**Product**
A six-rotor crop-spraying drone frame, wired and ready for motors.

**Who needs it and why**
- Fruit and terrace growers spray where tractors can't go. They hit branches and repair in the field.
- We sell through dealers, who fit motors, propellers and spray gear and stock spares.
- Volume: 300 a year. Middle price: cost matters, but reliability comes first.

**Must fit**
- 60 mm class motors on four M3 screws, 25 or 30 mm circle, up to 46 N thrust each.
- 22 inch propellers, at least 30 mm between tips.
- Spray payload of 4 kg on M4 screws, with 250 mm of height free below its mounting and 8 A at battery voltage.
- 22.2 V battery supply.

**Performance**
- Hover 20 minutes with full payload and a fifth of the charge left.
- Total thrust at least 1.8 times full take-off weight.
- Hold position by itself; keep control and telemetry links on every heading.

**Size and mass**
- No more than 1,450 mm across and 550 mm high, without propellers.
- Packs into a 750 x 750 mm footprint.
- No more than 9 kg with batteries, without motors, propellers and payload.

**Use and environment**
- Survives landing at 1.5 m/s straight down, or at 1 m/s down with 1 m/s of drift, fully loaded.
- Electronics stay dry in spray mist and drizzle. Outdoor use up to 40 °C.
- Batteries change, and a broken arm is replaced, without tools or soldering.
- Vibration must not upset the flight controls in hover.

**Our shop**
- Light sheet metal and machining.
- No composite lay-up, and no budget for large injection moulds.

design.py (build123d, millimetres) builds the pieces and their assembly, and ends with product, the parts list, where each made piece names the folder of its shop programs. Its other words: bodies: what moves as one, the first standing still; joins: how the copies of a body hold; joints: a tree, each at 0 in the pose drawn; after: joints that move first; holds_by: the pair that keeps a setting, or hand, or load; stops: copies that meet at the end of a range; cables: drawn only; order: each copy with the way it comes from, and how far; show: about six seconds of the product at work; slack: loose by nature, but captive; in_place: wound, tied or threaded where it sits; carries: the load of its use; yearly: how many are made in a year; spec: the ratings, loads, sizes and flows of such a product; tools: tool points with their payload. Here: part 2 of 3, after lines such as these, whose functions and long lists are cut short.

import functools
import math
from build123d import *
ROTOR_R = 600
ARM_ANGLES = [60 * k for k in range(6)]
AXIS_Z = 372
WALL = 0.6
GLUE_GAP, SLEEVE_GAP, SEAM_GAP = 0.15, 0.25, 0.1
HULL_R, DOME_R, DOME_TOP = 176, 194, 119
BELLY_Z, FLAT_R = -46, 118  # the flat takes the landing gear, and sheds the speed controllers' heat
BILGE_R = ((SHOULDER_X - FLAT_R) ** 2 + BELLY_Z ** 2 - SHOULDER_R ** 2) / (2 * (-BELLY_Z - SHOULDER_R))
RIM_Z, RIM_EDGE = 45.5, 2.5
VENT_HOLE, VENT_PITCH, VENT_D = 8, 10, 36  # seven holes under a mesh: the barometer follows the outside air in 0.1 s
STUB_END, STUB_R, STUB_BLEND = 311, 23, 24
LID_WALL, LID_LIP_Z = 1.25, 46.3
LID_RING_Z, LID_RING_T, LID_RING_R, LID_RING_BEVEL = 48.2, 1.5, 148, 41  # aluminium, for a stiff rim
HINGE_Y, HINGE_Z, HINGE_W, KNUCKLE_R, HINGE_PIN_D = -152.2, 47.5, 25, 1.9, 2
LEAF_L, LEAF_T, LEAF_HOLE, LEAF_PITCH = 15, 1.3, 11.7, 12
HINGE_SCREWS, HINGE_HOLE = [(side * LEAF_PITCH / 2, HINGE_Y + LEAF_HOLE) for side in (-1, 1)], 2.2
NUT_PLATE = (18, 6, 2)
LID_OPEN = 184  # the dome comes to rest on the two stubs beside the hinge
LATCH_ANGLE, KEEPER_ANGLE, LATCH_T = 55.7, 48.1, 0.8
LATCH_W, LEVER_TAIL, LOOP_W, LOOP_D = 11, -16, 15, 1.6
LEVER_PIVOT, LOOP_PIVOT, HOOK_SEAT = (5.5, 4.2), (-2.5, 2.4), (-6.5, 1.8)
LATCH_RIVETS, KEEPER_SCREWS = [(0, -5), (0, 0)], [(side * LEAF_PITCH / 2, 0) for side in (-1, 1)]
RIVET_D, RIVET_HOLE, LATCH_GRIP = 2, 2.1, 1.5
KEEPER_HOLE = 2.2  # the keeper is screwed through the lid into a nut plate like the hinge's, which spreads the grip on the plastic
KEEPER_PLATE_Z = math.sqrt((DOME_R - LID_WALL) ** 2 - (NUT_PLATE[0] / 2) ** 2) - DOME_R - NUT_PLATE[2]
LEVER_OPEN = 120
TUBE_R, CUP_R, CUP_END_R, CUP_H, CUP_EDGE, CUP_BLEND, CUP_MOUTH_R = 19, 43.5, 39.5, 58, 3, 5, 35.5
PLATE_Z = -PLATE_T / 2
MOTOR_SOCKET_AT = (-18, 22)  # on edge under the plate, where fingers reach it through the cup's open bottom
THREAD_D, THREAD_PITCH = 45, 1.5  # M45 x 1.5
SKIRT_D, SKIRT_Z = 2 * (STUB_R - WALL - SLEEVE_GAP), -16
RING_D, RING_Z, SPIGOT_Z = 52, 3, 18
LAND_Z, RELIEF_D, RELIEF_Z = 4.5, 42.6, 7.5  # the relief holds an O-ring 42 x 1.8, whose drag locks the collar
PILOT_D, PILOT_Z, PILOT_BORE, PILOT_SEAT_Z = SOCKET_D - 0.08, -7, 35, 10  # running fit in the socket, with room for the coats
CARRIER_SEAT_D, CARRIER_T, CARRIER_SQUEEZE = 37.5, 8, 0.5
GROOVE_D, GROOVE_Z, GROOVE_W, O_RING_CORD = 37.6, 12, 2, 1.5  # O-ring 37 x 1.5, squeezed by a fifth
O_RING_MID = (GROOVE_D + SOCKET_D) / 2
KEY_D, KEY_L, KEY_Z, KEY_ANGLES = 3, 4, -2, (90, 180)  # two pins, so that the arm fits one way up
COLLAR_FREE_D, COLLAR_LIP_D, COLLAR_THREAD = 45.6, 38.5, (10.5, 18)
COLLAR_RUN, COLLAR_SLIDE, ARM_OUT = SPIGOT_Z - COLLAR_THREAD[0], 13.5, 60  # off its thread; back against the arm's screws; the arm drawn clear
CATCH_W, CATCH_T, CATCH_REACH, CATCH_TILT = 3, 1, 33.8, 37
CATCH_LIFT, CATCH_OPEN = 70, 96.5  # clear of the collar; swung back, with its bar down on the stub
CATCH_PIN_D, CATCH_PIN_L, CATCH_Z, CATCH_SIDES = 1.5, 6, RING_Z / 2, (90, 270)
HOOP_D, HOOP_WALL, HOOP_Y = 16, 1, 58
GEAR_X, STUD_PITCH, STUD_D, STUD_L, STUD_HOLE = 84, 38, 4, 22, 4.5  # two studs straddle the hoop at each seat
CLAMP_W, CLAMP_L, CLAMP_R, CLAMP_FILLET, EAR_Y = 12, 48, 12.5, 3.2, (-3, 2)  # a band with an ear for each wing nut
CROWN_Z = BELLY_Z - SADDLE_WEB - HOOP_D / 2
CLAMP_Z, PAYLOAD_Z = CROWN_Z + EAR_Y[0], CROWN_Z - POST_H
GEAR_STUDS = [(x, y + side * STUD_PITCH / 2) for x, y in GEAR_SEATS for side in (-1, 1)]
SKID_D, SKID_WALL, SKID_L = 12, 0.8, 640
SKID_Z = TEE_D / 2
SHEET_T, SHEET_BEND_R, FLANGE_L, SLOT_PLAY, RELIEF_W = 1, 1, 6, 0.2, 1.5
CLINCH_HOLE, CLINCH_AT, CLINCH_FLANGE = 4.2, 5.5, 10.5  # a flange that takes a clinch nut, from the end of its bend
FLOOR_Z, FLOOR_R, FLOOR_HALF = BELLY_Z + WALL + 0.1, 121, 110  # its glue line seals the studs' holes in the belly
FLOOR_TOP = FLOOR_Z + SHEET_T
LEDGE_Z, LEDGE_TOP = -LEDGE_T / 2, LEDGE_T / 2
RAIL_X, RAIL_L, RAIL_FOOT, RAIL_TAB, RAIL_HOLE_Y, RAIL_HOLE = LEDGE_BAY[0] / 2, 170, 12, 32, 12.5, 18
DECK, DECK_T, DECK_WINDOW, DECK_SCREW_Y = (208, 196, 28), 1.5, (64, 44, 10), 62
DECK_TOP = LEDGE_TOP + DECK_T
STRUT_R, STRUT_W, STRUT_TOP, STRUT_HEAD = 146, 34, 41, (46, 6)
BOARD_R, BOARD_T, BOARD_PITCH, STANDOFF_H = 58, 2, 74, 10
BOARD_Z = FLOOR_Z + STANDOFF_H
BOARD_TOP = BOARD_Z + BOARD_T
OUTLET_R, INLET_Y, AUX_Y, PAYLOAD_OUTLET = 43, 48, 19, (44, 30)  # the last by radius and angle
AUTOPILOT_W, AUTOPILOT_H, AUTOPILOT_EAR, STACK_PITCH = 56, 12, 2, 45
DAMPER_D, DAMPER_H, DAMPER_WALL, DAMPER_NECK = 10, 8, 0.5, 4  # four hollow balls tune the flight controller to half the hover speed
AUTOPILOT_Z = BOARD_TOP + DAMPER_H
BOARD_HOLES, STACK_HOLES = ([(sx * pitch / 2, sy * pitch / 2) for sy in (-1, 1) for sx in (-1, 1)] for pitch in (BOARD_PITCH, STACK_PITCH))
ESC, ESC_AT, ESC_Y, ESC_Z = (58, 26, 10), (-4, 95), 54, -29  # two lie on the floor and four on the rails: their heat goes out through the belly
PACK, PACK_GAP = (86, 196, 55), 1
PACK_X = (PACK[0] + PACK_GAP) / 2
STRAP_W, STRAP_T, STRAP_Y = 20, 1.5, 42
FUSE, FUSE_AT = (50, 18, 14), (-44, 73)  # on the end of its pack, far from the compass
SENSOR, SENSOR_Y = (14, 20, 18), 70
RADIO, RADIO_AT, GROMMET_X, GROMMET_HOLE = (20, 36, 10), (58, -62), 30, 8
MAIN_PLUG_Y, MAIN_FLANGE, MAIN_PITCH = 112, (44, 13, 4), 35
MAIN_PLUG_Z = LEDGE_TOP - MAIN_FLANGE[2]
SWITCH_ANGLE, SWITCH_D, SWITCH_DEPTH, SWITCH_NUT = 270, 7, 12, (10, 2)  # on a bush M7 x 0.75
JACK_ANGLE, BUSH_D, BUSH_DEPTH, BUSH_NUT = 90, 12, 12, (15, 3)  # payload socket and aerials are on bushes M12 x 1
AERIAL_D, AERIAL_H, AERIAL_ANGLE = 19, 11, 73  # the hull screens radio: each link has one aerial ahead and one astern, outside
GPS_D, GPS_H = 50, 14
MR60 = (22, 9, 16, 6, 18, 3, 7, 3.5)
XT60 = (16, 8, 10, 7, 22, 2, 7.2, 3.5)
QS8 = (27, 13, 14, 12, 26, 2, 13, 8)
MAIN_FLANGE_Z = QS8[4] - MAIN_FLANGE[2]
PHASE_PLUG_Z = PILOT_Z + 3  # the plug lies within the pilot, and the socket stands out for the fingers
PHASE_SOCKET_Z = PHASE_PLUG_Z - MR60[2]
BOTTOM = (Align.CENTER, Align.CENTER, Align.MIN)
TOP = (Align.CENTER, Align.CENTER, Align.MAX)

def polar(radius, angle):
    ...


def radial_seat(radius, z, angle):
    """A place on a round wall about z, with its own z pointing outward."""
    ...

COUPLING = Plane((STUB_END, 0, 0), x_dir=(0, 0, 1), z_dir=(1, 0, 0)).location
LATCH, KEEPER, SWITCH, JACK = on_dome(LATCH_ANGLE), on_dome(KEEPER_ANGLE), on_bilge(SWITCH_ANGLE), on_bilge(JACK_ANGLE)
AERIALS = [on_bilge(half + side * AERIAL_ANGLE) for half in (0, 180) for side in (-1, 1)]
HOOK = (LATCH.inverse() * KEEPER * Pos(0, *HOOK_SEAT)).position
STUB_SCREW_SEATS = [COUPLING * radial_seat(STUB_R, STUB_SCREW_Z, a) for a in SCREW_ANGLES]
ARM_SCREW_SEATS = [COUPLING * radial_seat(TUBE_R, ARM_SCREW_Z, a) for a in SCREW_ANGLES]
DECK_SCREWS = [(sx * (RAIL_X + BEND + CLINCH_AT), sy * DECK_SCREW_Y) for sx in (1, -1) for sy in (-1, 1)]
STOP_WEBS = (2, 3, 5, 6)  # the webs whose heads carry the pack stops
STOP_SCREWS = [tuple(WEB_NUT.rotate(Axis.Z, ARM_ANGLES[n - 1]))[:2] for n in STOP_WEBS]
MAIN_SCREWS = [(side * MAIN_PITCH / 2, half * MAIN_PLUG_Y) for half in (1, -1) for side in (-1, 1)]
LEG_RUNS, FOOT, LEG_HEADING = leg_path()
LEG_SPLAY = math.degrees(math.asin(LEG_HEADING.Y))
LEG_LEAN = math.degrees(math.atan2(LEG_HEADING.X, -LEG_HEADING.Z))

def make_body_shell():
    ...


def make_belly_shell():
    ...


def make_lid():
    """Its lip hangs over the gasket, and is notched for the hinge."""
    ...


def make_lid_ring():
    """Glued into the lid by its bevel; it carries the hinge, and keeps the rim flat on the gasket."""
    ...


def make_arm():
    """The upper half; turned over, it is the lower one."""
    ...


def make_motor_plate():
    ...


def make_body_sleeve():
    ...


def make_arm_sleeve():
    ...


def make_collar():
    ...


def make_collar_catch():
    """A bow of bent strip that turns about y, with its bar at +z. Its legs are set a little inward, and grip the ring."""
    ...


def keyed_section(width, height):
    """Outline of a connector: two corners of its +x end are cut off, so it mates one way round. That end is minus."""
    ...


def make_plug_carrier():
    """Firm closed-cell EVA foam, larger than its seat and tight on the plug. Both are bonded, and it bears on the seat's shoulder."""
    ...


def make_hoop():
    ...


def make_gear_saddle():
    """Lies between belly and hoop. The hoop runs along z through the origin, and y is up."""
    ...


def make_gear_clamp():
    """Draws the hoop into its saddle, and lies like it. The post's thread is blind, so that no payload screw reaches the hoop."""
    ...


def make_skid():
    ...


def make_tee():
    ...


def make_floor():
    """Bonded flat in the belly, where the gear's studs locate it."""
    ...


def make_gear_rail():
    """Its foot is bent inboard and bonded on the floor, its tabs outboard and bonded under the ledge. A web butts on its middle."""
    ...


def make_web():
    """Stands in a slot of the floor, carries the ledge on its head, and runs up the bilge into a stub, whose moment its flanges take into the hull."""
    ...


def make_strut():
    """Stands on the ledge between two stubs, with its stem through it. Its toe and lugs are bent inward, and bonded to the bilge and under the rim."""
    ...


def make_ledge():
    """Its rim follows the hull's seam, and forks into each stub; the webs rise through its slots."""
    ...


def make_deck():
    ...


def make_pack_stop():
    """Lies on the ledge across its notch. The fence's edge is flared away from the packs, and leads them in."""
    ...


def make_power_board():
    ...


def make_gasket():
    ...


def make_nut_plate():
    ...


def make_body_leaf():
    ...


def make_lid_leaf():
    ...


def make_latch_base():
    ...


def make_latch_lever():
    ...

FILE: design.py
def make_latch_loop():
    half, eye = LOOP_W / 2, LATCH_W / 2 - LATCH_T
    with BuildPart() as part:
        with BuildLine() as wire:
            FilletPolyline((-eye, *LOOP_PIVOT), (-half, *LOOP_PIVOT), (-half, HOOK.Y, HOOK.Z), (half, HOOK.Y, HOOK.Z),
                           (half, *LOOP_PIVOT), (eye, *LOOP_PIVOT), radius=1.5)
        with BuildSketch(Plane((-eye, *LOOP_PIVOT), z_dir=(-1, 0, 0))):
            Circle(LOOP_D / 2)
        sweep(path=wire.wire())
    return part.part


def make_keeper():
    y, z = HOOK_SEAT[0] + 0.2, HOOK_SEAT[1]
    with BuildPart() as part:
        with BuildSketch():
            SlotOverall(19, 7)
            Rectangle(7, -y, align=(Align.CENTER, Align.MAX))
        extrude(amount=LATCH_T)
        with BuildSketch(Plane.YZ):
            with Locations((y, z)):
                Circle(z)
                Circle(z - LATCH_T, mode=Mode.SUBTRACT)
                Rectangle(2 * z, 2 * z, align=(Align.MIN, Align.CENTER), mode=Mode.SUBTRACT)
        extrude(amount=3.5, both=True)
        with Locations(KEEPER_SCREWS):
            Hole(KEEPER_HOLE / 2)
    return part.part


def make_button_screw(d, length):
    """ISO 7380"""
    head_r, head_h, key = {2.5: (2.35, 1.4, 1.5), 3: (2.85, 1.65, 2)}[d]
    with BuildPart() as part:
        with BuildSketch(Plane.XZ):
            with BuildLine():
                Polyline((0.4 * head_r, head_h), (0, head_h), (0, -length), (0.38 * d, -length),
                         (d / 2, 0.12 * d - length), (d / 2, 0), (head_r, 0), (head_r, 0.15 * head_h))
                RadiusArc((0.4 * head_r, head_h), (head_r, 0.15 * head_h), 1.2 * head_r)
            make_face()
        revolve(axis=Axis.Z)
        with BuildSketch(Plane.XY.offset(head_h)):
            RegularPolygon(key / 2, 6, major_radius=False)
        extrude(amount=-0.6 * head_h, mode=Mode.SUBTRACT)
    return part.part


def make_hinge_screw():
    """ISO 10642 M2 x 5"""
    with BuildPart() as part:
        Cone(1, 2.24, 1.24, align=TOP)
        Cylinder(1, 5, align=TOP)
        with BuildSketch():
            RegularPolygon(0.65, 6, major_radius=False)
        extrude(amount=-0.9, mode=Mode.SUBTRACT)
    return part.part


def make_keeper_screw():
    """ISO 7045 M2 x 5"""
    with BuildPart() as part:
        Cylinder(2, 1.6, align=BOTTOM)
        fillet(part.edges().sort_by(Axis.Z)[-1], 0.9)
        Cylinder(1, 5, align=TOP)
        with BuildSketch(Plane.XY.offset(1.6)):
            Rectangle(2, 0.5)
            Rectangle(0.5, 2)
        extrude(amount=-1, mode=Mode.SUBTRACT)
    return part.part


def make_set_screw():
    """ISO 4026 M3 x 3"""
    with BuildPart() as part:
        Cylinder(1.5, 3, align=TOP)
        chamfer(part.edges().sort_by(Axis.Z)[0], 0.35)
        with BuildSketch():
            RegularPolygon(0.75, 6, major_radius=False)
        extrude(amount=-1.2, mode=Mode.SUBTRACT)
    return part.part


def make_rivet(grip):
    with BuildPart() as part:
        with BuildSketch(Plane.XZ):
            with BuildLine():
                RadiusArc((0, 1.2), (1.75, 0), 1.9)
                Polyline((1.75, 0), (RIVET_D / 2, 0), (RIVET_D / 2, -grip), (1.75, -grip))
                RadiusArc((1.75, -grip), (0, -grip - 1.2), 1.9)
                Line((0, -grip - 1.2), (0, 1.2))
            make_face()
        revolve(axis=Axis.Z)
    return part.part


def make_pin(d, length):
    """ISO 2338"""
    with BuildPart() as part:
        Cylinder(d / 2, length, align=BOTTOM)
        chamfer(part.edges().filter_by(GeomType.CIRCLE), d / 10)
    return part.part


def make_stud():
    """Self-clinching, with its head flush in the sheet"""
    with BuildPart() as part:
        Cylinder(STUD_D / 2, STUD_L, align=BOTTOM)
        chamfer(part.edges().sort_by(Axis.Z)[-1], 0.45)
    return part.part


def make_wing_nut():
    """DIN 315 M4"""
    with BuildPart() as part:
        Cone(4, 3.2, 5.2, align=BOTTOM)
        with BuildSketch(Plane.XZ) as wings:
            Polygon((-3.7, 1.9), (3.7, 1.9), (10.4, 8.4), (7.6, 10.8), (2.6, 5.2), (-2.6, 5.2), (-7.6, 10.8), (-10.4, 8.4), align=None)
            fillet([v for v in wings.vertices() if v.Y > 8], 1.4)
        extrude(amount=0.8, both=True)
        Hole(2)
    return part.part


def make_wave_washer():
    """DIN 137 M4, pressed flat"""
    with BuildPart() as part:
        Cylinder(4.5, 0.5, align=BOTTOM)
        Hole(2.15)
    return part.part


def make_clinch_nut():
    with BuildPart() as part:
        Cylinder(3.15, 1.5, align=BOTTOM)
        Cylinder(CLINCH_HOLE / 2, 0.9, align=TOP)
        Hole(1.5)
    return part.part


def make_standoff():
    """Self-clinching, tapped M3"""
    with BuildPart() as part:
        Cylinder(CLINCH_HOLE / 2, STANDOFF_H, align=BOTTOM)
        Hole(1.5)
    return part.part


def make_o_ring(bore, cord):
    with BuildPart() as part:
        Torus((bore + cord) / 2, cord / 2)
    return part.part


def make_grommet(hole):
    with BuildPart() as part:
        with Locations((0, 0, -1.5), (0, 0, SHEET_T)):
            Cylinder(hole / 2 + 1.5, 1.5, align=BOTTOM)
        Cylinder(hole / 2, SHEET_T, align=BOTTOM)
        Hole(hole / 2 - 1.5)
    return part.part


def make_vent():
    with BuildPart() as part:
        Cylinder(VENT_D / 2, 0.4, align=BOTTOM)
    return part.part


def make_damper():
    """A hollow ball, with a button at each end that is pulled through its hole."""
    neck, ball, top = DAMPER_NECK / 2, DAMPER_D / 2, DAMPER_H + AUTOPILOT_EAR
    bore, button = neck - 1, neck + 1
    with BuildPart() as part:
        with BuildSketch(Plane.XZ):
            with BuildLine():
                ThreePointArc((neck + 0.5, 0), (ball, DAMPER_H / 2), (neck + 0.5, DAMPER_H))
                Polyline((neck + 0.5, DAMPER_H), (neck, DAMPER_H), (neck, top), (button, top), (neck - 0.5, top + 2), (bore, top + 2),
                         (bore, DAMPER_H - DAMPER_WALL), (neck + 0.3, DAMPER_H - DAMPER_WALL))
                ThreePointArc((neck + 0.3, DAMPER_H - DAMPER_WALL), (ball - DAMPER_WALL, DAMPER_H / 2), (neck + 0.3, DAMPER_WALL))
                Polyline((neck + 0.3, DAMPER_WALL), (bore, DAMPER_WALL), (bore, -BOARD_T - 2), (neck - 0.5, -BOARD_T - 2), (button, -BOARD_T),
                         (neck, -BOARD_T), (neck, 0), (neck + 0.5, 0))
            make_face()
        revolve(axis=Axis.Z)
    return part.part


# ---------------------------------------------------------------- bought electrics

def make_socket(kind):
    """The live half of a connector: its wires end at z = 0, its nose points to +z."""
    width, height, body, nose, _, poles, pitch, pin = kind
    outer, inner = keyed_section(width, height), keyed_section(width - 2, height - 2)
    with BuildPart() as part:
        extrude(outer, amount=body)
        extrude(inner, amount=body + nose)
        with Locations((0, 0, body + nose)):
            with GridLocations(pitch, 0, poles, 1):
                Hole(pin / 2, nose)
    return part.part


def make_plug(kind):
    """The other half: the mouth of its shroud lies at z = 0."""
    width, height, _, nose, length, poles, pitch, pin = kind
    outer, inner = keyed_section(width, height), keyed_section(width - 1.9, height - 1.9)
    with BuildPart() as part:
        extrude(outer, amount=length)
        extrude(inner, amount=nose, mode=Mode.SUBTRACT)
        with Locations((0, 0, 1)):
            with GridLocations(pitch, 0, poles, 1):
                Cylinder(pin / 2, nose, align=BOTTOM)
    return part.part


def make_main_plug():
    """A plug with a tapped flange, which bears on the underside of a pack stop."""
    plug = make_plug(QS8)
    with BuildPart() as part:
        add(plug)
        with BuildSketch(Plane.XY.offset(MAIN_FLANGE_Z)):
            SlotOverall(*MAIN_FLANGE[:2])
            with GridLocations(MAIN_PITCH, 0, 2, 1):
                Circle(1.5, mode=Mode.SUBTRACT)
        extrude(amount=MAIN_FLANGE[2])
    return part.part


def make_case(size, corner=2):
    with BuildPart() as part:
        with BuildSketch():
            RectangleRounded(*size[:2], corner)
        extrude(amount=size[2])
        fillet(part.faces().sort_by(Axis.Z)[-1].edges(), corner / 2)
    return part.part


def make_aerial():
    """A low dome, whose ground plane is the hull."""
    with BuildPart() as part:
        Cylinder(AERIAL_D / 2, AERIAL_H, align=BOTTOM)
        fillet(part.edges().sort_by(Axis.Z)[-1], AERIAL_D / 3)
        Cylinder(BUSH_D / 2, BUSH_DEPTH, align=TOP)
    return part.part


def make_speed_controller():
    """It lies on its flat heat plate; the battery leads enter at -x, the phase leads leave at +x."""
    with BuildPart() as part:
        Box(*ESC, align=BOTTOM)
        fillet(part.edges().filter_by(Axis.Z), 2)
        with Locations((0, 0, ESC[2])), GridLocations(0, 3, 1, 7):
            Box(ESC[0] - 16, 1.6, 4, mode=Mode.SUBTRACT)
    return part.part


def make_flight_controller():
    with BuildPart() as part:
        with BuildSketch():
            RectangleRounded(AUTOPILOT_W, AUTOPILOT_W, 5)
        extrude(amount=AUTOPILOT_H)
        with Locations([(x, y, AUTOPILOT_EAR) for x, y in STACK_HOLES]):
            Box(12, 12, AUTOPILOT_H, align=BOTTOM, mode=Mode.SUBTRACT)
            Hole(DAMPER_NECK / 2)
    return part.part


def make_gps():
    """Its crown, at the origin, is glued to the inside of the lid."""
    crown_r = DOME_R - LID_WALL - GLUE_GAP
    sag = crown_r - math.sqrt(crown_r ** 2 - (GPS_D / 2) ** 2)
    with BuildPart() as part:
        with BuildSketch(Plane.XZ):
            with BuildLine():
                RadiusArc((0, 0), (GPS_D / 2, -sag), crown_r)
                Polyline((GPS_D / 2, -sag), (GPS_D / 2, 2 - GPS_H), (GPS_D / 2 - 2, -GPS_H), (0, -GPS_H), (0, 0))
            make_face()
        revolve(axis=Axis.Z)
    return part.part


def make_strap():
    """Round both packs and under the deck, whose underside is z = 0."""
    width, height = 2 * PACK_X + PACK[0], PACK[2] + DECK_T
    with BuildPart() as part:
        with BuildSketch(Plane.XZ):
            with Locations((0, height / 2)):
                RectangleRounded(width + 2 * STRAP_T, height + 2 * STRAP_T, STRAP_T + 0.2)
                Rectangle(width, height, mode=Mode.SUBTRACT)
        extrude(amount=STRAP_W / 2, both=True)
    return part.part


def make_switch():
    with BuildPart() as part:
        Cylinder(5, 1, align=BOTTOM)
        Cylinder(2.5, 2.5, align=BOTTOM)
        Cylinder(SWITCH_D / 2, SWITCH_DEPTH, align=TOP)
    return part.part


def make_payload_socket():
    with BuildPart() as part:
        Cylinder(8, 2, align=BOTTOM)
        Cylinder(BUSH_D / 2, 8, align=BOTTOM)
        Cylinder(BUSH_D / 2, BUSH_DEPTH, align=TOP)
        with Locations((0, 0, 8)), PolarLocations(2.9, 4):
            Hole(0.75, 6)
    return part.part


def make_panel_nut(d, across_flats, height):
    with BuildPart() as part:
        with BuildSketch():
            RegularPolygon(across_flats / 2, 6, major_radius=False, rotation=30)
        extrude(amount=height)
        Hole(d / 2)
    return part.part


# ---------------------------------------------------------------- places

HUB = Pos(0, 0, AXIS_Z)
SPOKES = [HUB * Rot(0, 0, a) for a in ARM_ANGLES]
HALVES = [HUB * Rot(0, 0, a) for a in (0, 180)]
# A spoke's speed controller lies in the bay before it, and is fed from the outlet before that
BAYS, FEEDS = ([spoke * Rot(0, 0, a) for spoke in SPOKES] for a in (-30, -60))
ESC_SEATS = [*(Plane((RAIL_X, side * ESC_Y, ESC_Z), x_dir=(0, 1, 0), z_dir=(-1, 0, 0)).location for side in (-1, 1)),
             Pos(*ESC_AT, FLOOR_TOP) * Rot(0, 0, 180)]
RAILS = [half * Pos(RAIL_X, 0, 0) * Plane.YZ.location for half in HALVES]
JOINTS = [spoke * COUPLING for spoke in SPOKES]
CUPS = [spoke * Pos(ROTOR_R, 0, 0) for spoke in SPOKES]
HINGE = HUB * Pos(0, HINGE_Y, HINGE_Z)
FLIP, CROSSWISE = Rot(180, 0, 0), Rot(0, 0, 90)
OUTLET = Plane((OUTLET_R, 0, BOARD_TOP + XT60[1] / 2), x_dir=(0, -1, 0), z_dir=(1, 0, 0)).location
MAIN_PLUG = Pos(0, MAIN_PLUG_Y, MAIN_PLUG_Z + QS8[4]) * FLIP
PACK_TOP, SENSOR_X, BELLY_TOP = DECK_TOP + PACK[2], -QS8[6] / 2, BELLY_Z + WALL
MOTOR_SOCKET = Plane((*MOTOR_SOCKET_AT, PLATE_Z - MR60[0] / 2), x_dir=(0, 0, -1), z_dir=(1, 0, 0)).location
SWITCH_NUT_AT, BUSH_NUT_AT = (Pos(0, 0, -WALL - flats ** 2 / 8 / (BILGE_R - WALL) - 0.01) * FLIP for flats, _ in (SWITCH_NUT, BUSH_NUT))
KEY_SEATS = [joint * radial_seat(SKIRT_D / 2 - KEY_L, KEY_Z, a) for joint in JOINTS for a in KEY_ANGLES]
CATCH_PIN_SEATS = [joint * radial_seat(RING_D / 2 + CATCH_T + 0.2 - CATCH_PIN_L, CATCH_Z, a) for joint in JOINTS for a in CATCH_SIDES]
CLAMPS = [half * Pos(side * GEAR_X - CLAMP_W / 2, HOOP_Y, CROWN_Z) * Plane.YZ.location for half in HALVES for side in (-1, 1)]
TEES = [Rot(0, 0, a) * Pos(side * FOOT.X, HOOP_Y + FOOT.Y, SKID_Z) * Rot(0, -side * LEG_LEAN, 0) * Rot(LEG_SPLAY, 0, 0) for a in (0, 180) for side in (-1, 1)]
SET_SCREW_SEATS = [tee * Rot(0, side * 90, 0) * Pos(0, 0, SKID_D / 2 + 3) for tee in TEES for side in (-1, 1)]

if __name__ == "__main__":
    arm, body_sleeve, arm_sleeve, collar, carrier = make_arm(), make_body_sleeve(), make_arm_sleeve(), make_collar(), make_plug_carrier()
    plate, web, strut, stop, nut_plate = make_motor_plate(), make_web(), make_strut(), make_pack_stop(), make_nut_plate()
    rail, hoop, saddle, clamp, skid, tee = make_gear_rail(), make_hoop(), make_gear_saddle(), make_gear_clamp(), make_skid(), make_tee()
    sleeve_screw, small_screw, hinge_screw, set_screw = make_button_screw(2.5, 5), make_button_screw(3, 6), make_hinge_screw(), make_set_screw()
    latch_rivet, keeper_screw, key = make_rivet(LATCH_GRIP), make_keeper_screw(), make_pin(KEY_D, KEY_L)
    catch, catch_pin = make_collar_catch(), make_pin(CATCH_PIN_D, CATCH_PIN_L)
    o_ring, drag_ring, rail_grommet = make_o_ring(O_RING_MID - O_RING_CORD, O_RING_CORD), make_o_ring(42, 1.8), make_grommet(RAIL_HOLE)
    stud, washer, wing_nut = make_stud(), make_wave_washer(), make_wing_nut()
    clinch_nut, standoff, damper, bush_nut = make_clinch_nut(), make_standoff(), make_damper(), make_panel_nut(BUSH_D, *BUSH_NUT)
    phase_socket, outlet, battery_socket = (make_socket(kind) for kind in (MR60, XT60, QS8))
    phase_plug, branch_plug, main_plug, fuse = make_plug(MR60), make_plug(XT60), make_main_plug(), make_case(FUSE)
    esc, pack, strap, sensor = make_speed_controller(), make_case(PACK, 5), make_strap(), make_case(SENSOR)
    radio, aerial = make_case(RADIO), make_aerial()

    assembly = Compound(children=[
        HUB * make_body_shell(),  # Body shell-1
        HUB * make_belly_shell(),  # Belly shell-1
        HUB * make_lid(),  # Lid-1
        HUB * Pos(0, 0, LID_RING_Z) * make_lid_ring(),  # Lid ring-1
        *[cup * Rot(a, 0, 0) * arm for cup in CUPS[:4] for a in (0, 180)],  # White arm
        *[cup * Rot(a, 0, 0) * arm for cup in CUPS[4:] for a in (0, 180)],  # Red arm
        *[cup * Pos(0, 0, PLATE_Z) * plate for cup in CUPS],  # Motor plate
        *[joint * body_sleeve for joint in JOINTS],  # Body sleeve
        *[joint * arm_sleeve for joint in JOINTS],  # Arm sleeve
        *[joint * collar for joint in JOINTS],  # Collar
        *[joint * Pos(0, 0, CATCH_Z) * Rot(0, CATCH_TILT, 0) * catch for joint in JOINTS],  # Collar catch
        *[seat * catch_pin for seat in CATCH_PIN_SEATS],  # Catch pin
        *[seat * key for seat in KEY_SEATS],  # Key pin
        *[joint * Pos(0, 0, GROOVE_Z + GROOVE_W / 2) * o_ring for joint in JOINTS],  # O-ring
        *[joint * Pos(0, 0, LAND_Z + 0.9) * drag_ring for joint in JOINTS],  # Drag ring
        *[spoke * seat * sleeve_screw for spoke in SPOKES for seat in STUB_SCREW_SEATS],  # Stub screw
        *[spoke * seat * sleeve_screw for spoke in SPOKES for seat in ARM_SCREW_SEATS],  # Arm screw
        *[joint * Pos(0, 0, PILOT_SEAT_Z - CARRIER_T) * CROSSWISE * carrier for joint in JOINTS],  # Plug carrier
        *[joint * Pos(0, 0, PHASE_SOCKET_Z) * CROSSWISE * phase_socket for joint in JOINTS],  # Phase socket
        *[joint * Pos(0, 0, PHASE_PLUG_Z) * CROSSWISE * phase_plug for joint in JOINTS],  # Phase plug
        *[cup * MOTOR_SOCKET * phase_socket for cup in CUPS],  # Phase socket
        *[half * Pos(0, HOOP_Y, CROWN_Z) * hoop for half in HALVES],  # Hoop
        *[Pos(side * FOOT.X, 0, SKID_Z) * skid for side in (-1, 1)],  # Skid
        *[place * tee for place in TEES],  # Tee
        *[seat * set_screw for seat in SET_SCREW_SEATS],  # Skid screw
        *[HUB * Pos(*at, FLOOR_TOP + SHEET_T) * FLIP * stud for at in GEAR_STUDS],  # Gear stud
        *[place * saddle for place in CLAMPS],  # Gear saddle
        *[place * clamp for place in CLAMPS],  # Gear clamp
        *[HUB * Pos(*at, CLAMP_Z) * FLIP * washer for at in GEAR_STUDS],  # Wave washer
        *[HUB * Pos(*at, CLAMP_Z - 0.5) * FLIP * wing_nut for at in GEAR_STUDS],  # Wing nut
        HUB * Pos(0, 0, BELLY_TOP) * make_vent(),  # Vent-1
        HUB * Pos(0, 0, FLOOR_Z) * make_floor(),  # Floor-1
        *[place * rail for place in RAILS],  # Gear rail
        *[place * Pos(-RAIL_HOLE_Y, ESC_Z, 0) * rail_grommet for place in RAILS],  # Rail grommet
        *[spoke * Pos(0, SHEET_T / 2, 0) * Rot(90, 0, 0) * web for spoke in SPOKES],  # Web
        *[bay * Pos(STRUT_R, 0, 0) * Plane.YZ.location * strut for bay in BAYS],  # Rim strut
        HUB * Pos(0, 0, LEDGE_Z) * make_ledge(),  # Ledge-1
        *[HUB * Pos(*at, LEDGE_Z - SHEET_T) * FLIP * clinch_nut for at in DECK_SCREWS + STOP_SCREWS],  # Clinch nut
        HUB * Pos(0, 0, LEDGE_TOP) * make_deck(),  # Deck-1
        *[half * Pos(0, 0, LEDGE_TOP) * stop for half in HALVES],  # Pack stop
        *[HUB * Pos(*at, DECK_TOP) * small_screw for at in DECK_SCREWS],  # Deck screw
        *[HUB * Pos(*at, LEDGE_TOP + SHEET_T) * small_screw for at in STOP_SCREWS + MAIN_SCREWS],  # Deck screw
        HALVES[1] * Pos(GROMMET_X, MAIN_PLUG_Y, LEDGE_TOP) * make_grommet(GROMMET_HOLE),  # Grommet-1
        HUB * Pos(0, 0, RIM_Z) * make_gasket(),  # Gasket-1
        HINGE * make_body_leaf(),  # Body leaf-1
        HINGE * make_lid_leaf(),  # Lid leaf-1

        HINGE * Pos(-HINGE_W / 2 + 0.5, 0, 0) * Rot(0, 90, 0) * make_pin(HINGE_PIN_D, HINGE_W - 1),  # Hinge pin-1
        *[HUB * Pos(*at, RIM_Z + LEAF_T) * hinge_screw for at in HINGE_SCREWS],  # Hinge screw
        *[HUB * Pos(*at, LID_RING_Z - LEAF_T) * FLIP * hinge_screw for at in HINGE_SCREWS],  # Hinge screw
        *[HUB * Pos(0, HINGE_Y + LEAF_HOLE, z) * nut_plate for z in (RIM_Z - WALL - NUT_PLATE[2], LID_RING_Z + LID_RING_T)],  # Nut plate
        HUB * LATCH * make_latch_base(),  # Latch base-1
        HUB * LATCH * make_latch_lever(),  # Latch lever-1
        HUB * LATCH * make_latch_loop(),  # Latch loop-1
        HUB * KEEPER * make_keeper(),  # Keeper-1
        *[HUB * LATCH * Pos(*at, LATCH_T) * latch_rivet for at in LATCH_RIVETS],  # Latch rivet
        HUB * KEEPER * Pos(0, 0, KEEPER_PLATE_Z) * nut_plate,  # Nut plate
        *[HUB * KEEPER * Pos(*at, LATCH_T) * keeper_screw for at in KEEPER_SCREWS],  # Keeper screw
        *[HUB * Pos(*at, FLOOR_Z) * standoff for at in BOARD_HOLES],  # Standoff
        HUB * Pos(0, 0, BOARD_Z) * make_power_board(),  # Power board-1
        *[feed * OUTLET * outlet for feed in FEEDS],  # Board socket
        *[feed * OUTLET * Pos(0, 0, XT60[2]) * branch_plug for feed in FEEDS],  # Branch plug
        *[half * seat * esc for half in HALVES for seat in ESC_SEATS],  # Speed controller
        *[HUB * Pos(*at, BOARD_TOP) * damper for at in STACK_HOLES],  # Damper
        HUB * Pos(0, 0, AUTOPILOT_Z) * make_flight_controller(),  # Flight controller-1
        *[HUB * Pos(*at, BOARD_TOP) * small_screw for at in BOARD_HOLES],  # Controller screw
        *[half * Pos(SENSOR_X, SENSOR_Y, BELLY_TOP) * sensor for half in HALVES],  # Current sensor
        *[half * MAIN_PLUG * main_plug for half in HALVES],  # Main plug
        *[half * MAIN_PLUG * Pos(0, 0, -QS8[2]) * battery_socket for half in HALVES],  # Battery socket
        *[half * Pos(*FUSE_AT, PACK_TOP) * fuse for half in HALVES],  # Main fuse
        *[half * Pos(-PACK_X, 0, DECK_TOP) * pack for half in HALVES],  # Battery
        *[half * Pos(0, STRAP_Y, LEDGE_TOP) * strap for half in HALVES],  # Strap
        HALVES[0] * Pos(*RADIO_AT, BELLY_TOP) * radio,  # Receiver-1
        HALVES[1] * Pos(*RADIO_AT, BELLY_TOP) * radio,  # Telemetry radio-1
        *[HUB * seat * aerial for seat in AERIALS[:2]],  # Control aerial
        *[HUB * seat * aerial for seat in AERIALS[2:]],  # Telemetry aerial
        HUB * SWITCH * make_switch(),  # Arming switch-1
        HUB * SWITCH * SWITCH_NUT_AT * make_panel_nut(SWITCH_D, *SWITCH_NUT),  # Switch nut-1
        HUB * JACK * make_payload_socket(),  # Payload socket-1
        *[HUB * seat * BUSH_NUT_AT * bush_nut for seat in (JACK, *AERIALS)],  # Socket nut
        HUB * Pos(0, 0, DOME_TOP - LID_WALL - GLUE_GAP) * make_gps(),  # Satellite receiver-1
    ])


# ---------------------------------------------------------------- product

def spot(place, at=(0, 0, 0)):
    return [round(v, 3) for v in (place * Pos(at)).position]


def way(place, direction=(0, 0, 1)):
    return [round(v, 5) for v in ((place * Pos(direction)).position - place.position).normalized()]


def copies(name, count, first=1):
    return [f"{name}-{k}" for k in range(first, first + count)]


def put(names, direction, travel):
    return {"put": [names] if isinstance(names, str) else names, "from": list(direction), "travel": travel}


def cable(d, colour, place, points, body="frame"):
    """Points are (position, direction) in that place, with the body's name as a third item where it differs."""
    return {"d": d, "finish": f"{colour} rubber", "through": [[(*rest, body)[0], spot(place, at), way(place, to)] for at, to, *rest in points]}


def seen(place, at, to, across=(0, 0, 0)):
    """A point of a lead, its direction and the way to the next lead beside it, given in that place."""
    return spot(place, at), way(place, to), Vector(spot(place, across)) - place.position


def abreast(k, rows):
    """The points of the lead that lies k places beside the middle of a run."""
    return [(Vector(at) + Vector(across) * k, to, *body) for at, to, across, *body in rows]


def controller_port(side, along, z=6):
    """Where a lead leaves the flight controller, on the side that faces so many degrees round."""
    return seen(Rot(0, 0, side), (AUTOPILOT_W / 2, along, AUTOPILOT_Z + z), OUT)[:2]


def bush_end(seat, depth, x=0, y=0):
    """Where a lead enters a part in the bilge."""
    return seen(seat, (x, y, -depth), UP)[:2]


def loop_angle(lever):
    """How far the loop turns on the lever while its bar slides out of the hook."""
    pivot, shut = Vector(*LEVER_PIVOT), Vector(*LOOP_PIVOT)
    eye, bar = pivot + (shut - pivot).rotate(Axis.Z, -lever), Vector(HOOK.Y, HOOK.Z)
    slope = KEEPER_ANGLE - LATCH_ANGLE
    above = (eye - bar).rotate(Axis.Z, -slope).Y
    now = slope - math.degrees(math.asin(above / (bar - shut).length))
    return round(lever + now - math.degrees(math.atan2(bar.Y - shut.Y, bar.X - shut.X)), 1)


UP, DOWN, OUT, AFT, FORE = (0, 0, 1), (0, 0, -1), (1, 0, 0), (0, 1, 0), (0, -1, 0)
ARM_HALVES = copies("White arm", 8) + copies("Red arm", 4)
UPPERS, LOWERS = ARM_HALVES[::2], ARM_HALVES[1::2]
SHELLS = ["Body shell-1", "Belly shell-1"]
NUMBERS = range(1, len(ARM_ANGLES) + 1)


def arm_copies(n):
    return [UPPERS[n - 1], LOWERS[n - 1], f"Motor plate-{n}", f"Arm sleeve-{n}", f"O-ring-{n}", f"Plug carrier-{n}",
            f"Phase plug-{n}", f"Phase socket-{n}", f"Phase socket-{n + 6}", *copies("Arm screw", 4, 4 * n - 3)]


def spoke_joins(n):
    halves, heat_sink = (UPPERS[n - 1], LOWERS[n - 1]), f"Gear rail-{1 + (n > 3)}" if n % 3 else "Floor-1"
    return [*[[piece, shell, "glue"] for shell in SHELLS for piece in (f"Body sleeve-{n}", f"Web-{n}", f"Rim strut-{n}")],
            *[[pin, f"Body sleeve-{n}", "press"] for pin in copies("Key pin", 2, 2 * n - 1) + copies("Catch pin", 2, 2 * n - 1)],
            [f"Plug carrier-{n}", f"Arm sleeve-{n}", "glue"], [f"Phase plug-{n}", f"Plug carrier-{n}", "glue"],
            # One laser seam joins the halves, and runs through into the rim of the motor plate
            [*halves, "weld"], *[[f"Motor plate-{n}", half, "weld"] for half in halves],
            *[[half, f"Arm sleeve-{n}", "glue"] for half in halves], [f"Phase socket-{n + 6}", f"Motor plate-{n}", "glue"],
            [f"Web-{n}", "Floor-1", "glue"], [f"Web-{n}", "Ledge-1", "glue"], [f"Rim strut-{n}", "Ledge-1", "glue"],
            [f"Board socket-{n}", "Power board-1", "solder"],
            [f"Speed controller-{n}", heat_sink, "glue"],  # thermal tape, which peels off
            # Plugs hold by their sprung contacts, and pull out by hand
            [f"Phase socket-{n}", f"Phase plug-{n}", "press"], [f"Branch plug-{n}", f"Board socket-{n}", "press"]]


def rail_joins(n):
    rail = f"Gear rail-{n}"
    return [*[[rail, other, "glue"] for other in ("Floor-1", "Ledge-1", f"Web-{3 * n - 2}")],
            *[[name, rail, "press"] for name in copies("Gear stud", 4, 4 * n - 3) + copies("Clinch nut", 2, 2 * n - 1)]]


def spoke_joints(n):
    """The collar is a union nut, captive on the arm between flange and screw heads: five turns free it from the stub's thread, and it leaves with the arm."""
    at, axis = spot(JOINTS[n - 1]), way(JOINTS[n - 1])
    return [{"name": f"arm {n}", "type": "slide", "on": "frame", "moves": f"arm {n}", "at": at, "axis": axis, "range": [0, ARM_OUT],
             "comes_out": True, "after": {f"collar {n}.slide": COLLAR_RUN, f"catch {n}": CATCH_LIFT}},
            {"name": f"collar {n}", "type": "turn-slide", "on": f"arm {n}", "moves": f"collar {n}", "at": at, "axis": axis,
             "range": [0, COLLAR_SLIDE], "after": {f"catch {n}": CATCH_LIFT}, "holds_by": [f"Collar-{n}", f"Drag ring-{n}"]},
            {"name": f"catch {n}", "type": "hinge", "on": "frame", "moves": f"catch {n}", "at": spot(JOINTS[n - 1], (0, 0, CATCH_Z)),
             "axis": way(JOINTS[n - 1], AFT), "range": [0, CATCH_OPEN], "holds_by": [f"Collar catch-{n}", f"Body sleeve-{n}"]}]


def collars(turn):
    """All six collars, so many degrees along their threads."""
    return {f"collar {n}.{axis}": value for n in NUMBERS for axis, value in (("turn", turn), ("slide", turn / 360 * THREAD_PITCH))}


def along(place, *moves):
    return [[round(v, 3) for v in Vector(spot(place, move)) - place.position] for move in moves]


def stub_steps(n):
    spoke, out = SPOKES[n - 1], way(JOINTS[n - 1])
    return [{"group": f"socket {n}", "steps": [{"put": [f"Body sleeve-{n}"]},
                                               *[put(f"Key pin-{k + 1}", way(KEY_SEATS[k]), 10) for k in (2 * n - 2, 2 * n - 1)],
                                               put(f"Drag ring-{n}", out, 20)]},
            put(f"@socket {n}", out, 25),
            *[put(f"Stub screw-{4 * n - 3 + k}", way(spoke * seat), 10) for k, seat in enumerate(STUB_SCREW_SEATS)]]


def panel_steps(part, nut, seat):
    """The part goes in from outside, and its nut comes down through a notch of the ledge."""
    place = HUB * seat
    inward = Vector(-place.position.X, -place.position.Y).normalized() * 30
    return [put(part, way(place), 20), {"put": [nut], "path": [*along(place, (0, 0, -13)), [round(v, 3) for v in inward], [0, 0, 100]]}]


def controller_step(n):
    """Its phase leads are fed down the stub, those of the spokes on the rails through a grommet, and then get their socket."""
    half, moves = HALVES[n > 3], [[(-15, 20, 0), (0, 0, 110)], [(-15, -20, 0), (0, 0, 110)], [(0, 0, 110)]]
    return {"put": [f"Speed controller-{n}"], "path": along(half, *moves[(n - 1) % 3])}


def arm_steps(n):
    """The socket on the plug's leads is fed down the tube ahead of the sleeve, and is bonded under the plate afterwards."""
    spoke, joint = SPOKES[n - 1], JOINTS[n - 1]
    out, back = way(joint), way(joint, DOWN)
    return [{"group": f"tube {n}", "steps": [{"put": [LOWERS[n - 1]]}, put(f"Motor plate-{n}", UP, 35), put(UPPERS[n - 1], UP, 20)]},
            {"group": f"pilot {n}", "steps": [{"put": [f"Arm sleeve-{n}"]}, put(f"Plug carrier-{n}", back, 30), put(f"Phase plug-{n}", back, 35),
                                              put(f"O-ring-{n}", back, 25), put(f"Collar-{n}", out, 50)]},
            {"group": f"arm {n}", "steps": [
                {"put": [f"@tube {n}"]}, put(f"@pilot {n}", back, 35),
                *[put(f"Arm screw-{4 * n - 3 + k}", way(spoke * seat), 10) for k, seat in enumerate(ARM_SCREW_SEATS)],
                put(f"Phase socket-{n + 6}", DOWN, 35), put(f"Phase socket-{n}", back, 15)]},
            put(f"@arm {n}", out, 45), put(f"Collar catch-{n}", UP, 40),
            *[put(f"Catch pin-{k + 1}", way(CATCH_PIN_SEATS[k]), 10) for k in (2 * n - 2, 2 * n - 1)]]


# Ways of the leads of spokes 1 to 3, which the other three repeat: (position, direction, way to the next lead)
FEED_WAYS = [[((52, -81, -30), (0.6, -1, 0), (-0.5, 0.5, 2)), ((65, -99, -29), (1, -0.4, 0), (0, 0, 3.5)), ((77, -99, -29), (1, 0.4, 0), (0, 0, 3.5))],
             [((83, 3, -29), (1, 0.9, 0.1), (-0.5, 3.5, 0.5)), ((88, 14, -28), (0, 1, 0.1), (-0.5, 3.5, 2))],
             [((41, 81, -33), (-0.1, 1, -0.5), (-1.5, -1, -1)), ((35, 92, -39), (-0.9, 0.6, -0.4), (-1, -3, 0))]]
SIGNAL_WAYS = [[((40, -67, -19), (1, -1, 0)), ((72, -98, -19), (1, 0.4, 0))],
               [((70, 8, -19), OUT)],
               [((30, 54, -19), (0.9, 1, -0.2)), ((38, 65, -22), (0.5, 1, -0.4))]]
PHASE_WAYS = [[((85, -16, -29), (0.5, 1, 0), (0, 0, 3.5)), ((92, -9, -29), (1, 0.6, 0), (0, 0, 3.5)), ((134, -10, -24), (1, -0.1, 0.3), (-0.5, 3, 3.5))],
              [((85, 114, -24), (0.2, 1, 0.3), (-3, 0.5, 3))],
              [((-61, 123, -26), (-0.5, 1, 0.4), (-2.5, -3, 2))]]
# In the stub the phase leads lie in one open turn, and in the arm in a wave: the slack lets the arm come off far enough to unplug it
STUB_WAY = [((175, -11, -17), OUT, (0, 3.6, 0)), ((212, -20, -3), (0.6, -0.1, 1), (7.5, 0, -2.5)), ((221, 3, 26), (0.2, 1, 0), (4.5, 0, 0)),
            ((246, 25, 4), (1, -0.4, -0.6), (4.5, 1, 1)), ((267, 10, -2), (1, -0.8, 0), (2.5, 4.5, 1))]
ARM_WAY = [((385, 0, -12), OUT, (0, 3.6, 0)), ((430, 0, 13), OUT, (0, 3.6, 0)), ((475, 0, -13), OUT, (0, 3.6, 0)), ((515, 0, 12), OUT, (0, 2.6, 2.6)),
           ((ROTOR_R - CUP_R, 7, -8), (1, 0.2, -0.1), (0, 0, 4))]


def spoke_cables(n):
    """Plus lies at the square end of every plug, minus at the chamfered one."""
    k, half, arm = (n - 1) % 3, HALVES[n > 3], f"arm {n}"
    seat, spoke, feed = ESC_SEATS[k], Rot(0, 0, ARM_ANGLES[k]), Rot(0, 0, ARM_ANGLES[k] - 60)
    pole, pitch, flip = XT60[6] / 2, MR60[6], 1 if k == 2 else -1
    supply = [seen(feed, (OUTLET_R + XT60[2] + XT60[4], 0, OUTLET.position.Z), OUT, (0, pole, 0)), *FEED_WAYS[k],
              seen(seat, (-ESC[0] / 2, 0, 3), OUT, (0, flip * pole, 0))]
    signal = [controller_port(*[(270, 14), (0, 10), (90, -14)][k]), *SIGNAL_WAYS[k], seen(seat, (-ESC[0] / 2, flip * 9, 7), OUT)[:2]]
    phases = [seen(seat, (ESC[0] / 2, 0, 7), OUT, (0, flip * pole, 0)), *PHASE_WAYS[k], *(seen(spoke, *row) for row in STUB_WAY),
              (*seen(spoke, (STUB_END + PHASE_SOCKET_Z, 0, 0), OUT, (0, pitch, 0)), arm)]
    motor = [((STUB_END + PHASE_PLUG_Z + MR60[4], 0, 0), OUT, (0, pitch, 0)), *ARM_WAY,
             ((ROTOR_R + MOTOR_SOCKET_AT[0], MOTOR_SOCKET_AT[1], MOTOR_SOCKET.position.Z), (1, 0.6, 0), (0, 0, pitch))]
    return [cable(3.4, "red", half, abreast(1, supply)), cable(3.4, "black", half, abreast(-1, supply)), cable(1.8, "white", half, signal),
            *[cable(3.4, colour, half, abreast(side, phases)) for colour, side in (("red", 1), ("yellow", 0), ("black", -1))],
            *[cable(3.4, "black", SPOKES[n - 1], abreast(side, motor), arm) for side in (1, 0, -1)]]


def battery_cables(half):
    """The pack's leads run side by side along its end; plus goes through the fuse to the plugs' square end, and on through the sensor."""
    pole, run_z, fuse_z = QS8[6] / 2, BOARD_TOP + 3.2, PACK_TOP + FUSE[2] / 2
    socket_top, red_y, black_y = MAIN_PLUG_Z + QS8[2] + QS8[4], FUSE_AT[1], FUSE_AT[1] - FUSE[1] / 2 - 3.2
    fuse_in, fuse_out = (FUSE_AT[0] + side * FUSE[0] / 2 for side in (-1, 1))
    down = lambda x: [((x, MAIN_PLUG_Y, MAIN_PLUG_Z), DOWN), ((x, MAIN_PLUG_Y - 26, run_z), FORE)]
    leave = lambda y: [((fuse_in - 15, y, PACK_TOP), (1, 0, 1.2)), ((fuse_in, y, fuse_z), OUT)]
    arrive = lambda y, x: [((fuse_out, y, fuse_z), OUT), ((x + 6, MAIN_PLUG_Y - 20, fuse_z), AFT), ((x, MAIN_PLUG_Y, fuse_z - 20), DOWN),
                           ((x, MAIN_PLUG_Y, socket_top), DOWN)]
    return [cable(6, "black", half, [*leave(black_y), *arrive(black_y, pole)]),
            cable(6, "red", half, leave(red_y)), cable(6, "red", half, arrive(red_y, -pole)),
            cable(6, "red", half, [*down(-pole), ((-pole, SENSOR_Y + SENSOR[1] / 2, run_z), FORE)]),
            cable(6, "red", half, [((-pole, SENSOR_Y - SENSOR[1] / 2, run_z), FORE), ((-pole, INLET_Y, run_z), FORE)]),
            cable(6, "black", half, [*down(pole), ((pole, INLET_Y, run_z), FORE)]),
            cable(1.8, "white", half, [controller_port(90, 7), ((SENSOR_X, SENSOR_Y - 10, -17), AFT), ((SENSOR_X, SENSOR_Y, BELLY_TOP + SENSOR[2]), DOWN)])]


def radio_cables(half):
    """A ribbon from the flight controller with ground, 5 V and signal, and a coaxial lead to each aerial."""
    x, y, top = *RADIO_AT, BELLY_TOP + RADIO[2]
    ribbon = [(*controller_port(0, -12), (0, 1.3, 0)), ((x - 8, y + 26, -18), (0.5, -1, 0), (1.2, 0.6, 0)), ((x - 4, y + 12, top), DOWN, (1.3, 0, 0))]
    return [*[cable(1.2, colour, half, abreast(side, ribbon)) for colour, side in (("black", -1), ("red", 0), ("white", 1))],
            cable(1.8, "black", half, [((x - 3, y + 2, top), UP), ((38, -74, -12), (-1, -1, 0)), ((32, -108, -19), (0.3, -1, 0)), bush_end(AERIALS[0], BUSH_DEPTH)]),
            cable(1.8, "black", half, [((x + 5, y + 12, top), UP), ((66, -25, -12), AFT), ((58, 50, -12), (-0.4, 1, 0)), ((36, 84, -12), (-0.3, 1, 0)),
                                       ((33, 108, -19), (0.3, 1, -0.2)), bush_end(AERIALS[1], BUSH_DEPTH)])]


def single_cables():
    """Payload, 5 V, arming switch and satellite receiver. The last lead hangs in a loop beside the hinge, long enough for the open lid."""
    payload = [seen(Rot(0, 0, PAYLOAD_OUTLET[1]), (PAYLOAD_OUTLET[0] + 6, 0, BOARD_TOP + 4), OUT, (0, 2, 0)),
               ((52, 51, -24), (-0.2, 1, 0.3), (-1.5, 0, 0)), ((25, 94, -12), (-0.7, 1, 0.1), (-2, 0, 0)), ((9, 114, -14), (-0.8, 1, -0.5), (0.5, -1.5, -1)),
               seen(JACK, (-2, 0, -BUSH_DEPTH), UP, (0, -2, 0))]
    bight = [((0, AUTOPILOT_W / 2 + y, AUTOPILOT_Z + 1.3 + z), (0, z, -y)) for y, z in (polar(6.7, angle) for angle in (45, 0, -45))]
    return [cable(2.2, "red", HUB, abreast(1, payload)), cable(2.2, "black", HUB, abreast(-1, payload)),
            cable(1.8, "white", HUB, [controller_port(90, -7), ((18, 89, -17), AFT), ((10, 115, -19), (-0.7, 1, -0.6)), bush_end(JACK, BUSH_DEPTH, 2)]),
            cable(1.8, "red", HUB, [controller_port(90, 0, 8), *bight, ((0, AUX_Y + 6.3, BOARD_TOP + 2.5), FORE)]),
            cable(1.8, "white", HUB, [controller_port(270, 0), ((0, -112, -22), FORE), bush_end(SWITCH, SWITCH_DEPTH)]),
            cable(3, "black", HUB, [controller_port(270, -7), ((-24, -96, -26), (-0.4, -1, 0.5)), ((-GROMMET_X, -MAIN_PLUG_Y, -2), UP),
                                    ((-GROMMET_X, -MAIN_PLUG_Y, 4), UP), ((-50, -113, 22), (-1, 0, 0.3)), ((-69, -107, 42), UP),
                                    ((-45, -109, 66), (1, 0.1, 0.3), "lid"), ((25, -72, 93), (0, 1, 0.4), "lid"),
                                    ((0, -GPS_D / 2, DOME_TOP - LID_WALL - 8), AFT, "lid")])]


def made(folder, material, finish, **more):
    return {"folder": folder, "material": material, "finish": finish, **more}


def bought(name, finish, material, grams, **more):
    return {"bought": name, "finish": finish, "material": material, "grams": grams, **more}


def thread(male, d, pitch, start, end):
    return {"male": male, "d": d, "pitch": pitch, "from": [0, 0, start], "to": [0, 0, end]}


RED, WHITE, BLACK, LAMINATE = "#dc1512 paint", "#f0f0ec paint", "#161618 anodised", "#202022 plastic"
MATT_BLACK, SHEET = "#161618 paint", "aluminium 5052-H32"
HINGE_NAME, LATCH_NAME = "brass butt hinge 25 x 30", "stainless draw latch 30 mm"
BUSH = thread(True, BUSH_D, 1, -BUSH_DEPTH, 0)

product = {
    "name": "Hexacopter airframe",
    "yearly": 300,
    "pieces": {
        "Body shell": made("body_shell", SHEET, RED),
        "Belly shell": made("belly_shell", SHEET, RED),
        "Lid": made("lid", "PC", RED),
        "Lid ring": made("lid_ring", SHEET, BLACK),
        "White arm": made("arm", SHEET, WHITE, inside=MATT_BLACK),
        "Red arm": made("arm", SHEET, RED, inside=MATT_BLACK),
        "Motor plate": made("motor_plate", SHEET, MATT_BLACK),
        "Body sleeve": made("body_sleeve", "aluminium 6061-T6", BLACK, threads=[thread(True, THREAD_D, THREAD_PITCH, SPIGOT_Z, RELIEF_Z)]),
        "Arm sleeve": made("arm_sleeve", "aluminium 6061-T6", BLACK),
        "Collar": made("collar", "aluminium 6061-T6", BLACK, threads=[thread(False, THREAD_D, THREAD_PITCH, *COLLAR_THREAD)]),
        "Collar catch": made("collar_catch", "stainless steel 304", "stainless steel"),
        "Plug carrier": made("plug_carrier", "foam", "black rubber"),
        "Hoop": made("hoop", "aluminium 7075-T6", BLACK),
        "Skid": made("skid", "aluminium 7075-T6", BLACK),
        "Tee": made("tee", "aluminium A356", "aluminium"),
        "Gear saddle": made("gear_saddle", "aluminium 6061-T6", BLACK),
        "Gear clamp": made("gear_clamp", "aluminium 6061-T6", BLACK),
        "Floor": made("floor", SHEET, "aluminium"),
        "Gear rail": made("gear_rail", SHEET, "aluminium"),
        "Web": made("web", SHEET, BLACK),
        "Rim strut": made("rim_strut", SHEET, BLACK),
        "Ledge": made("ledge", SHEET, "aluminium"),
        "Deck": made("deck", "phenolic laminate", LAMINATE),
        "Pack stop": made("pack_stop", SHEET, BLACK),
        "Gasket": made("gasket", "foam", "black rubber"),
        "Nut plate": made("nut_plate", "aluminium 6061-T6", "aluminium"),
        "Power board": made("power_board", "FR4", "green plastic"),
        "Key pin": {"bought": f"ISO2338 {KEY_D}x{KEY_L}"},
        "Catch pin": {"bought": f"ISO2338 {CATCH_PIN_D}x{CATCH_PIN_L}", "finish": "stainless steel"},
        "O-ring": {"bought": "ORING 37x1.5"},
        "Drag ring": {"bought": "ORING 42x1.8"},
        # Screws in tapped holes go in with thread locker, which also seals those that pass a wall
        "Stub screw": {"bought": "ISO7380 M2.5x5", "finish": "blackened steel"},
        "Arm screw": {"bought": "ISO7380 M2.5x5", "finish": "blackened steel"},
        "Skid screw": {"bought": "ISO4026 M3x3", "finish": "stainless steel"},
        "Gear stud": {"bought": f"STUD M{STUD_D}x{STUD_L}", "finish": "stainless steel"},
        "Wave washer": {"bought": "DIN137 M4", "finish": "stainless steel"},
        "Wing nut": {"bought": "DIN315 M4", "finish": "stainless steel"},
        "Clinch nut": {"bought": "CLINCH M3"},
        "Standoff": {"bought": f"STANDOFF M3x{STANDOFF_H}"},
        "Deck screw": {"bought": "ISO7380 M3x6"},
        "Controller screw": {"bought": "ISO7380 M3x6"},
        "Hinge screw": {"bought": "ISO10642 M2x5", "finish": "stainless steel"},
        "Hinge pin": {"bought": f"ISO2338 {HINGE_PIN_D}x{HINGE_W - 1}", "finish": "stainless steel"},
        # The keeper's screws take 0.15 N m and have a nylon patch, since liquid thread locker crazes polycarbonate
        "Keeper screw": {"bought": "ISO7045 M2x5", "finish": "stainless steel"},
        "Latch rivet": {"bought": f"RIVET {RIVET_D}x{LATCH_GRIP}"},
        "Body leaf": bought(f"{HINGE_NAME}, three-knuckle leaf", "brass", "brass C260", 4),
        "Lid leaf": bought(f"{HINGE_NAME}, two-knuckle leaf", "brass", "brass C260", 4),
        "Latch base": bought(LATCH_NAME, "stainless steel", "stainless steel 304", 2),
        "Latch lever": bought(LATCH_NAME, "stainless steel", "stainless steel 304", 3),
        "Latch loop": bought(LATCH_NAME, "stainless steel", "stainless steel 304", 1),
        "Keeper": bought("keeper of the 30 mm draw latch", "stainless steel", "stainless steel 304", 1),
        "Damper": bought("hollow silicone damping ball 10 x 8, 30 Shore A, 0.3 N/mm", "black rubber", "silicone", 0.3),
        "Grommet": bought("grommet, bore 5, for an 8 hole in 1 mm sheet", "black rubber", "rubber EPDM", 0.3),
        "Rail grommet": bought("grommet, bore 15, for an 18 hole in 1 mm sheet", "black rubber", "rubber EPDM", 0.7),
        "Vent": bought("self-adhesive vent 36 mm of water-repellent acoustic mesh, 260 rayl, IP54", "black fabric", "fabric", 0.2),
        "Phase socket": bought("Amass MR60 socket, 3 poles, 60 A peak", "black plastic", "PA6", 5),
        "Phase plug": bought("Amass MR60 plug, 3 poles, 60 A peak", "black plastic", "PA6", 5),
        "Board socket": bought("Amass XT60PW-F board socket, 60 A peak", "yellow plastic", "PA6", 4),
        "Branch plug": bought("Amass XT60 plug, 60 A peak", "yellow plastic", "PA6", 4),
        "Main plug": bought("QS8 panel plug, 110 A, 180 A peak", "black plastic", "PA6", 18,
                            threads=[{**thread(False, 3, 0.5, 0, 0), "from": [x, 0, MAIN_FLANGE_Z], "to": [x, 0, MAIN_FLANGE_Z + MAIN_FLANGE[2]]}
                                     for x, _ in MAIN_SCREWS[:2]]),
        "Battery socket": bought("QS8-S anti-spark socket, 110 A, 180 A peak", "black plastic", "PA6", 16),
        "Main fuse": bought("MIDI fuse 100 A 32 V in an in-line holder", "black plastic", "PA6", 18),
        "Speed controller": bought("brushless speed controller 6S 60 A with finned aluminium case", "#3a3d42 paint", "aluminium 6061-T6", 50),
        "Flight controller": bought("flight controller 5 V 2 W with gyros, accelerometers and barometer", "orange plastic", "ABS", 38),
        "Current sensor": bought("Hall current sensor 150 A", "black plastic", "ABS", 14),
        "Battery": bought("lithium polymer pack 6S 22.2 V 20 Ah with protection and thermistor", "#2b3a55 plastic", "PVC", 2080),
        "Strap": bought("hook-and-loop battery strap 20 x 600", "black fabric", "fabric", 14),
        "Receiver": bought("radio control receiver 2.4 GHz 5 V, two aerial ports", "black plastic", "ABS", 12),
        "Telemetry radio": bought("telemetry radio 915 MHz 5 V, two aerial ports", "grey plastic", "ABS", 14),
        "Control aerial": bought("low dome aerial 2.4 GHz with panel seal and coaxial lead", "black plastic", "ABS", 7, threads=[BUSH]),
        "Telemetry aerial": bought("low dome aerial 915 MHz with panel seal and coaxial lead", "black plastic", "ABS", 7, threads=[BUSH]),
        "Arming switch": bought("arming push button 7 mm with lamp and panel seal, 5 V", "red plastic", "ABS", 3,
                                threads=[thread(True, SWITCH_D, 0.75, -SWITCH_DEPTH, 0)]),
        "Switch nut": bought("panel nut M7 x 0.75", "brass", "brass C360", 0.8, threads=[thread(False, SWITCH_D, 0.75, 0, SWITCH_NUT[1])]),
        "Payload socket": bought("sealed M12 panel socket, 4 poles, 12 A, with panel seal", "black plastic", "PA6", 6, threads=[BUSH]),
        "Socket nut": bought("panel nut M12 x 1", "brass", "brass C360", 2, threads=[thread(False, BUSH_D, 1, 0, BUSH_NUT[1])]),
        "Satellite receiver": bought("GNSS receiver with compass 5 V", "black plastic", "ABS", 32),
    },
    "bodies": {
        "frame": SHELLS,
        "lid": ["Lid-1", "Lid ring-1", "Lid leaf-1", "Hinge screw-3", "Hinge screw-4", "Nut plate-2", "Keeper-1", "Nut plate-3",
                *copies("Keeper screw", 2), "Satellite receiver-1"],
        "lever": ["Latch lever-1"],
        "loop": ["Latch loop-1"],
        **{f"arm {n}": arm_copies(n) for n in NUMBERS},
        **{f"collar {n}": [f"Collar-{n}"] for n in NUMBERS},
        **{f"catch {n}": [f"Collar catch-{n}"] for n in NUMBERS},
    },
    "joins": [
        # One laser seam joins the shells, and runs through into the rim of the ledge
        [*SHELLS, "weld"], *[["Ledge-1", shell, "weld"] for shell in SHELLS],
        *[join for n in NUMBERS for join in spoke_joins(n)], *rail_joins(1), *rail_joins(2),
        *[[f"Clinch nut-{k}", f"Web-{n}", "press"] for k, n in enumerate(STOP_WEBS, 5)],
        ["Floor-1", "Belly shell-1", "glue"], ["Vent-1", "Belly shell-1", "glue"], ["Gasket-1", "Body shell-1", "glue"],
        ["Hinge pin-1", "Body leaf-1", "press"], ["Nut plate-1", "Body shell-1", "glue"], ["Nut plate-2", "Lid ring-1", "glue"],
        ["Lid ring-1", "Lid-1", "glue"],
        *[[name, "Floor-1", "press"] for name in copies("Standoff", 4)],
        *[[f"Tee-{n}", f"Hoop-{(n + 1) // 2}", "glue"] for n in range(1, 5)],
        # Receivers, sensors and fuses sit on mounting tape, which peels off
        ["Satellite receiver-1", "Lid-1", "glue"], ["Receiver-1", "Belly shell-1", "glue"], ["Telemetry radio-1", "Belly shell-1", "glue"],
        *[join for n in (1, 2) for join in ([f"Current sensor-{n}", "Belly shell-1", "glue"], [f"Main fuse-{n}", f"Battery-{n}", "glue"])],
        *[[f"Battery socket-{n}", f"Main plug-{n}", "press"] for n in (1, 2)],  # sprung contacts, pulled apart by hand
        *[[f"Strap-{n}", held, "tie"] for n in (1, 2) for held in ("Battery-1", "Battery-2", "Deck-1")],
    ],
    "joints": [
        # Shut, the loop pulls with 29 N, 2.3 under the lever's pivot: 3 N at the tail opens it. Once slack, the loop is lifted off its keeper by hand.
        {"name": "latch", "type": "hinge", "on": "frame", "moves": "lever", "at": spot(HUB * LATCH, (0, *LEVER_PIVOT)), "axis": [1, 0, 0],
         "range": [0, LEVER_OPEN], "holds_by": ["Latch lever-1", "Latch base-1"]},
        {"name": "loop", "type": "hinge", "on": "lever", "moves": "loop", "at": spot(HUB * LATCH, (0, *LOOP_PIVOT)), "axis": [-1, 0, 0], "slack": True},
        {"name": "lid", "type": "hinge", "on": "frame", "moves": "lid", "at": spot(HINGE), "axis": [1, 0, 0], "range": [0, LID_OPEN],
         "after": {"latch": LEVER_OPEN, "loop": 200}, "holds_by": "hand"},
        *[joint for n in NUMBERS for joint in spoke_joints(n)],
    ],
    "stops": [{"joint": "lid", "at": LID_OPEN, "between": ["Lid-1", "Body shell-1"]}],
    # Supply rails
    #   22.2 V: two 6S 20 Ah packs in parallel, each through its 100 A fuse, a QS8, a Hall sensor and 8 AWG leads to the power board;
    #           70 A in hover, 200 A for seconds. The two battery sockets are the main switch.
    #   5 V:    step-down converter behind a 2 A fuse on the power board, 1 A, to the flight controller, which feeds receivers and sensors.
    # Motor n:  40 A fuse on the board, board socket n, 14 AWG pair (33 A at 46 N of thrust), speed controller n (60 A, signal lead from
    #           the flight controller), three 14 AWG phase leads (43 A at most), MR60 in the coupling, three leads along the arm,
    #           MR60 socket under the motor plate.
    # Payload:  22.2 V behind a 10 A fuse on the board, 18 AWG pair to the socket in the bilge, and a signal lead from the flight controller.
    # Sensors:  current sensors, satellite receiver, radio receiver and telemetry radio each have one lead to the flight controller.
    #           Each radio has two coaxial leads, to its aerials in the bilge, and takes the one that hears better.
    #           The third core of the 5 V lead brings the controller an eleventh of the packs' voltage, for the low-battery warning and landing.
    # Stop:     the arming switch, or the radio's motor cut, makes the flight controller stop all six speed controllers, and these stop
    #           by themselves when its signal ends. As on other multirotors, no contactor can cut the rotors in the air.
    # Signal leads end in the small plugs of their units, which are not drawn
    "cables": [
        *[lead for n in NUMBERS for lead in spoke_cables(n)],
        *[lead for half in HALVES for lead in battery_cables(half) + radio_cables(half)],
        *single_cables(),
    ],
    "order": [
        {"put": ["Belly shell-1"]},
        *[{"group": f"rail {n}", "steps": [{"put": [f"Gear rail-{n}"]}, put(copies("Gear stud", 4, 4 * n - 3), UP, 30),
                                           put(copies("Clinch nut", 2, 2 * n - 1), DOWN, 10), put(f"Rail grommet-{n}", way(place, DOWN), 10)]}
          for n, place in enumerate(RAILS, 1)],
        *[{"group": f"web {n}", "steps": [{"put": [f"Web-{n}"]}, put(f"Clinch nut-{k}", DOWN, 10)]} for k, n in enumerate(STOP_WEBS, 5)],
        {"group": "crate", "steps": [{"put": ["Floor-1"]}, put(copies("Standoff", 4), DOWN, 15), *[put(f"@rail {n}", UP, 30) for n in (1, 2)],
                                     *[put(f"@web {n}" if n in STOP_WEBS else f"Web-{n}", UP, 50) for n in NUMBERS],
                                     put("Ledge-1", UP, 40), put(copies("Rim strut", 6), UP, 50)]},
        put("@crate", UP, 80), put("Body shell-1", UP, 50), put("Vent-1", UP, 110),
        *[step for n in NUMBERS for step in stub_steps(n)],
        *panel_steps("Arming switch-1", "Switch nut-1", SWITCH),
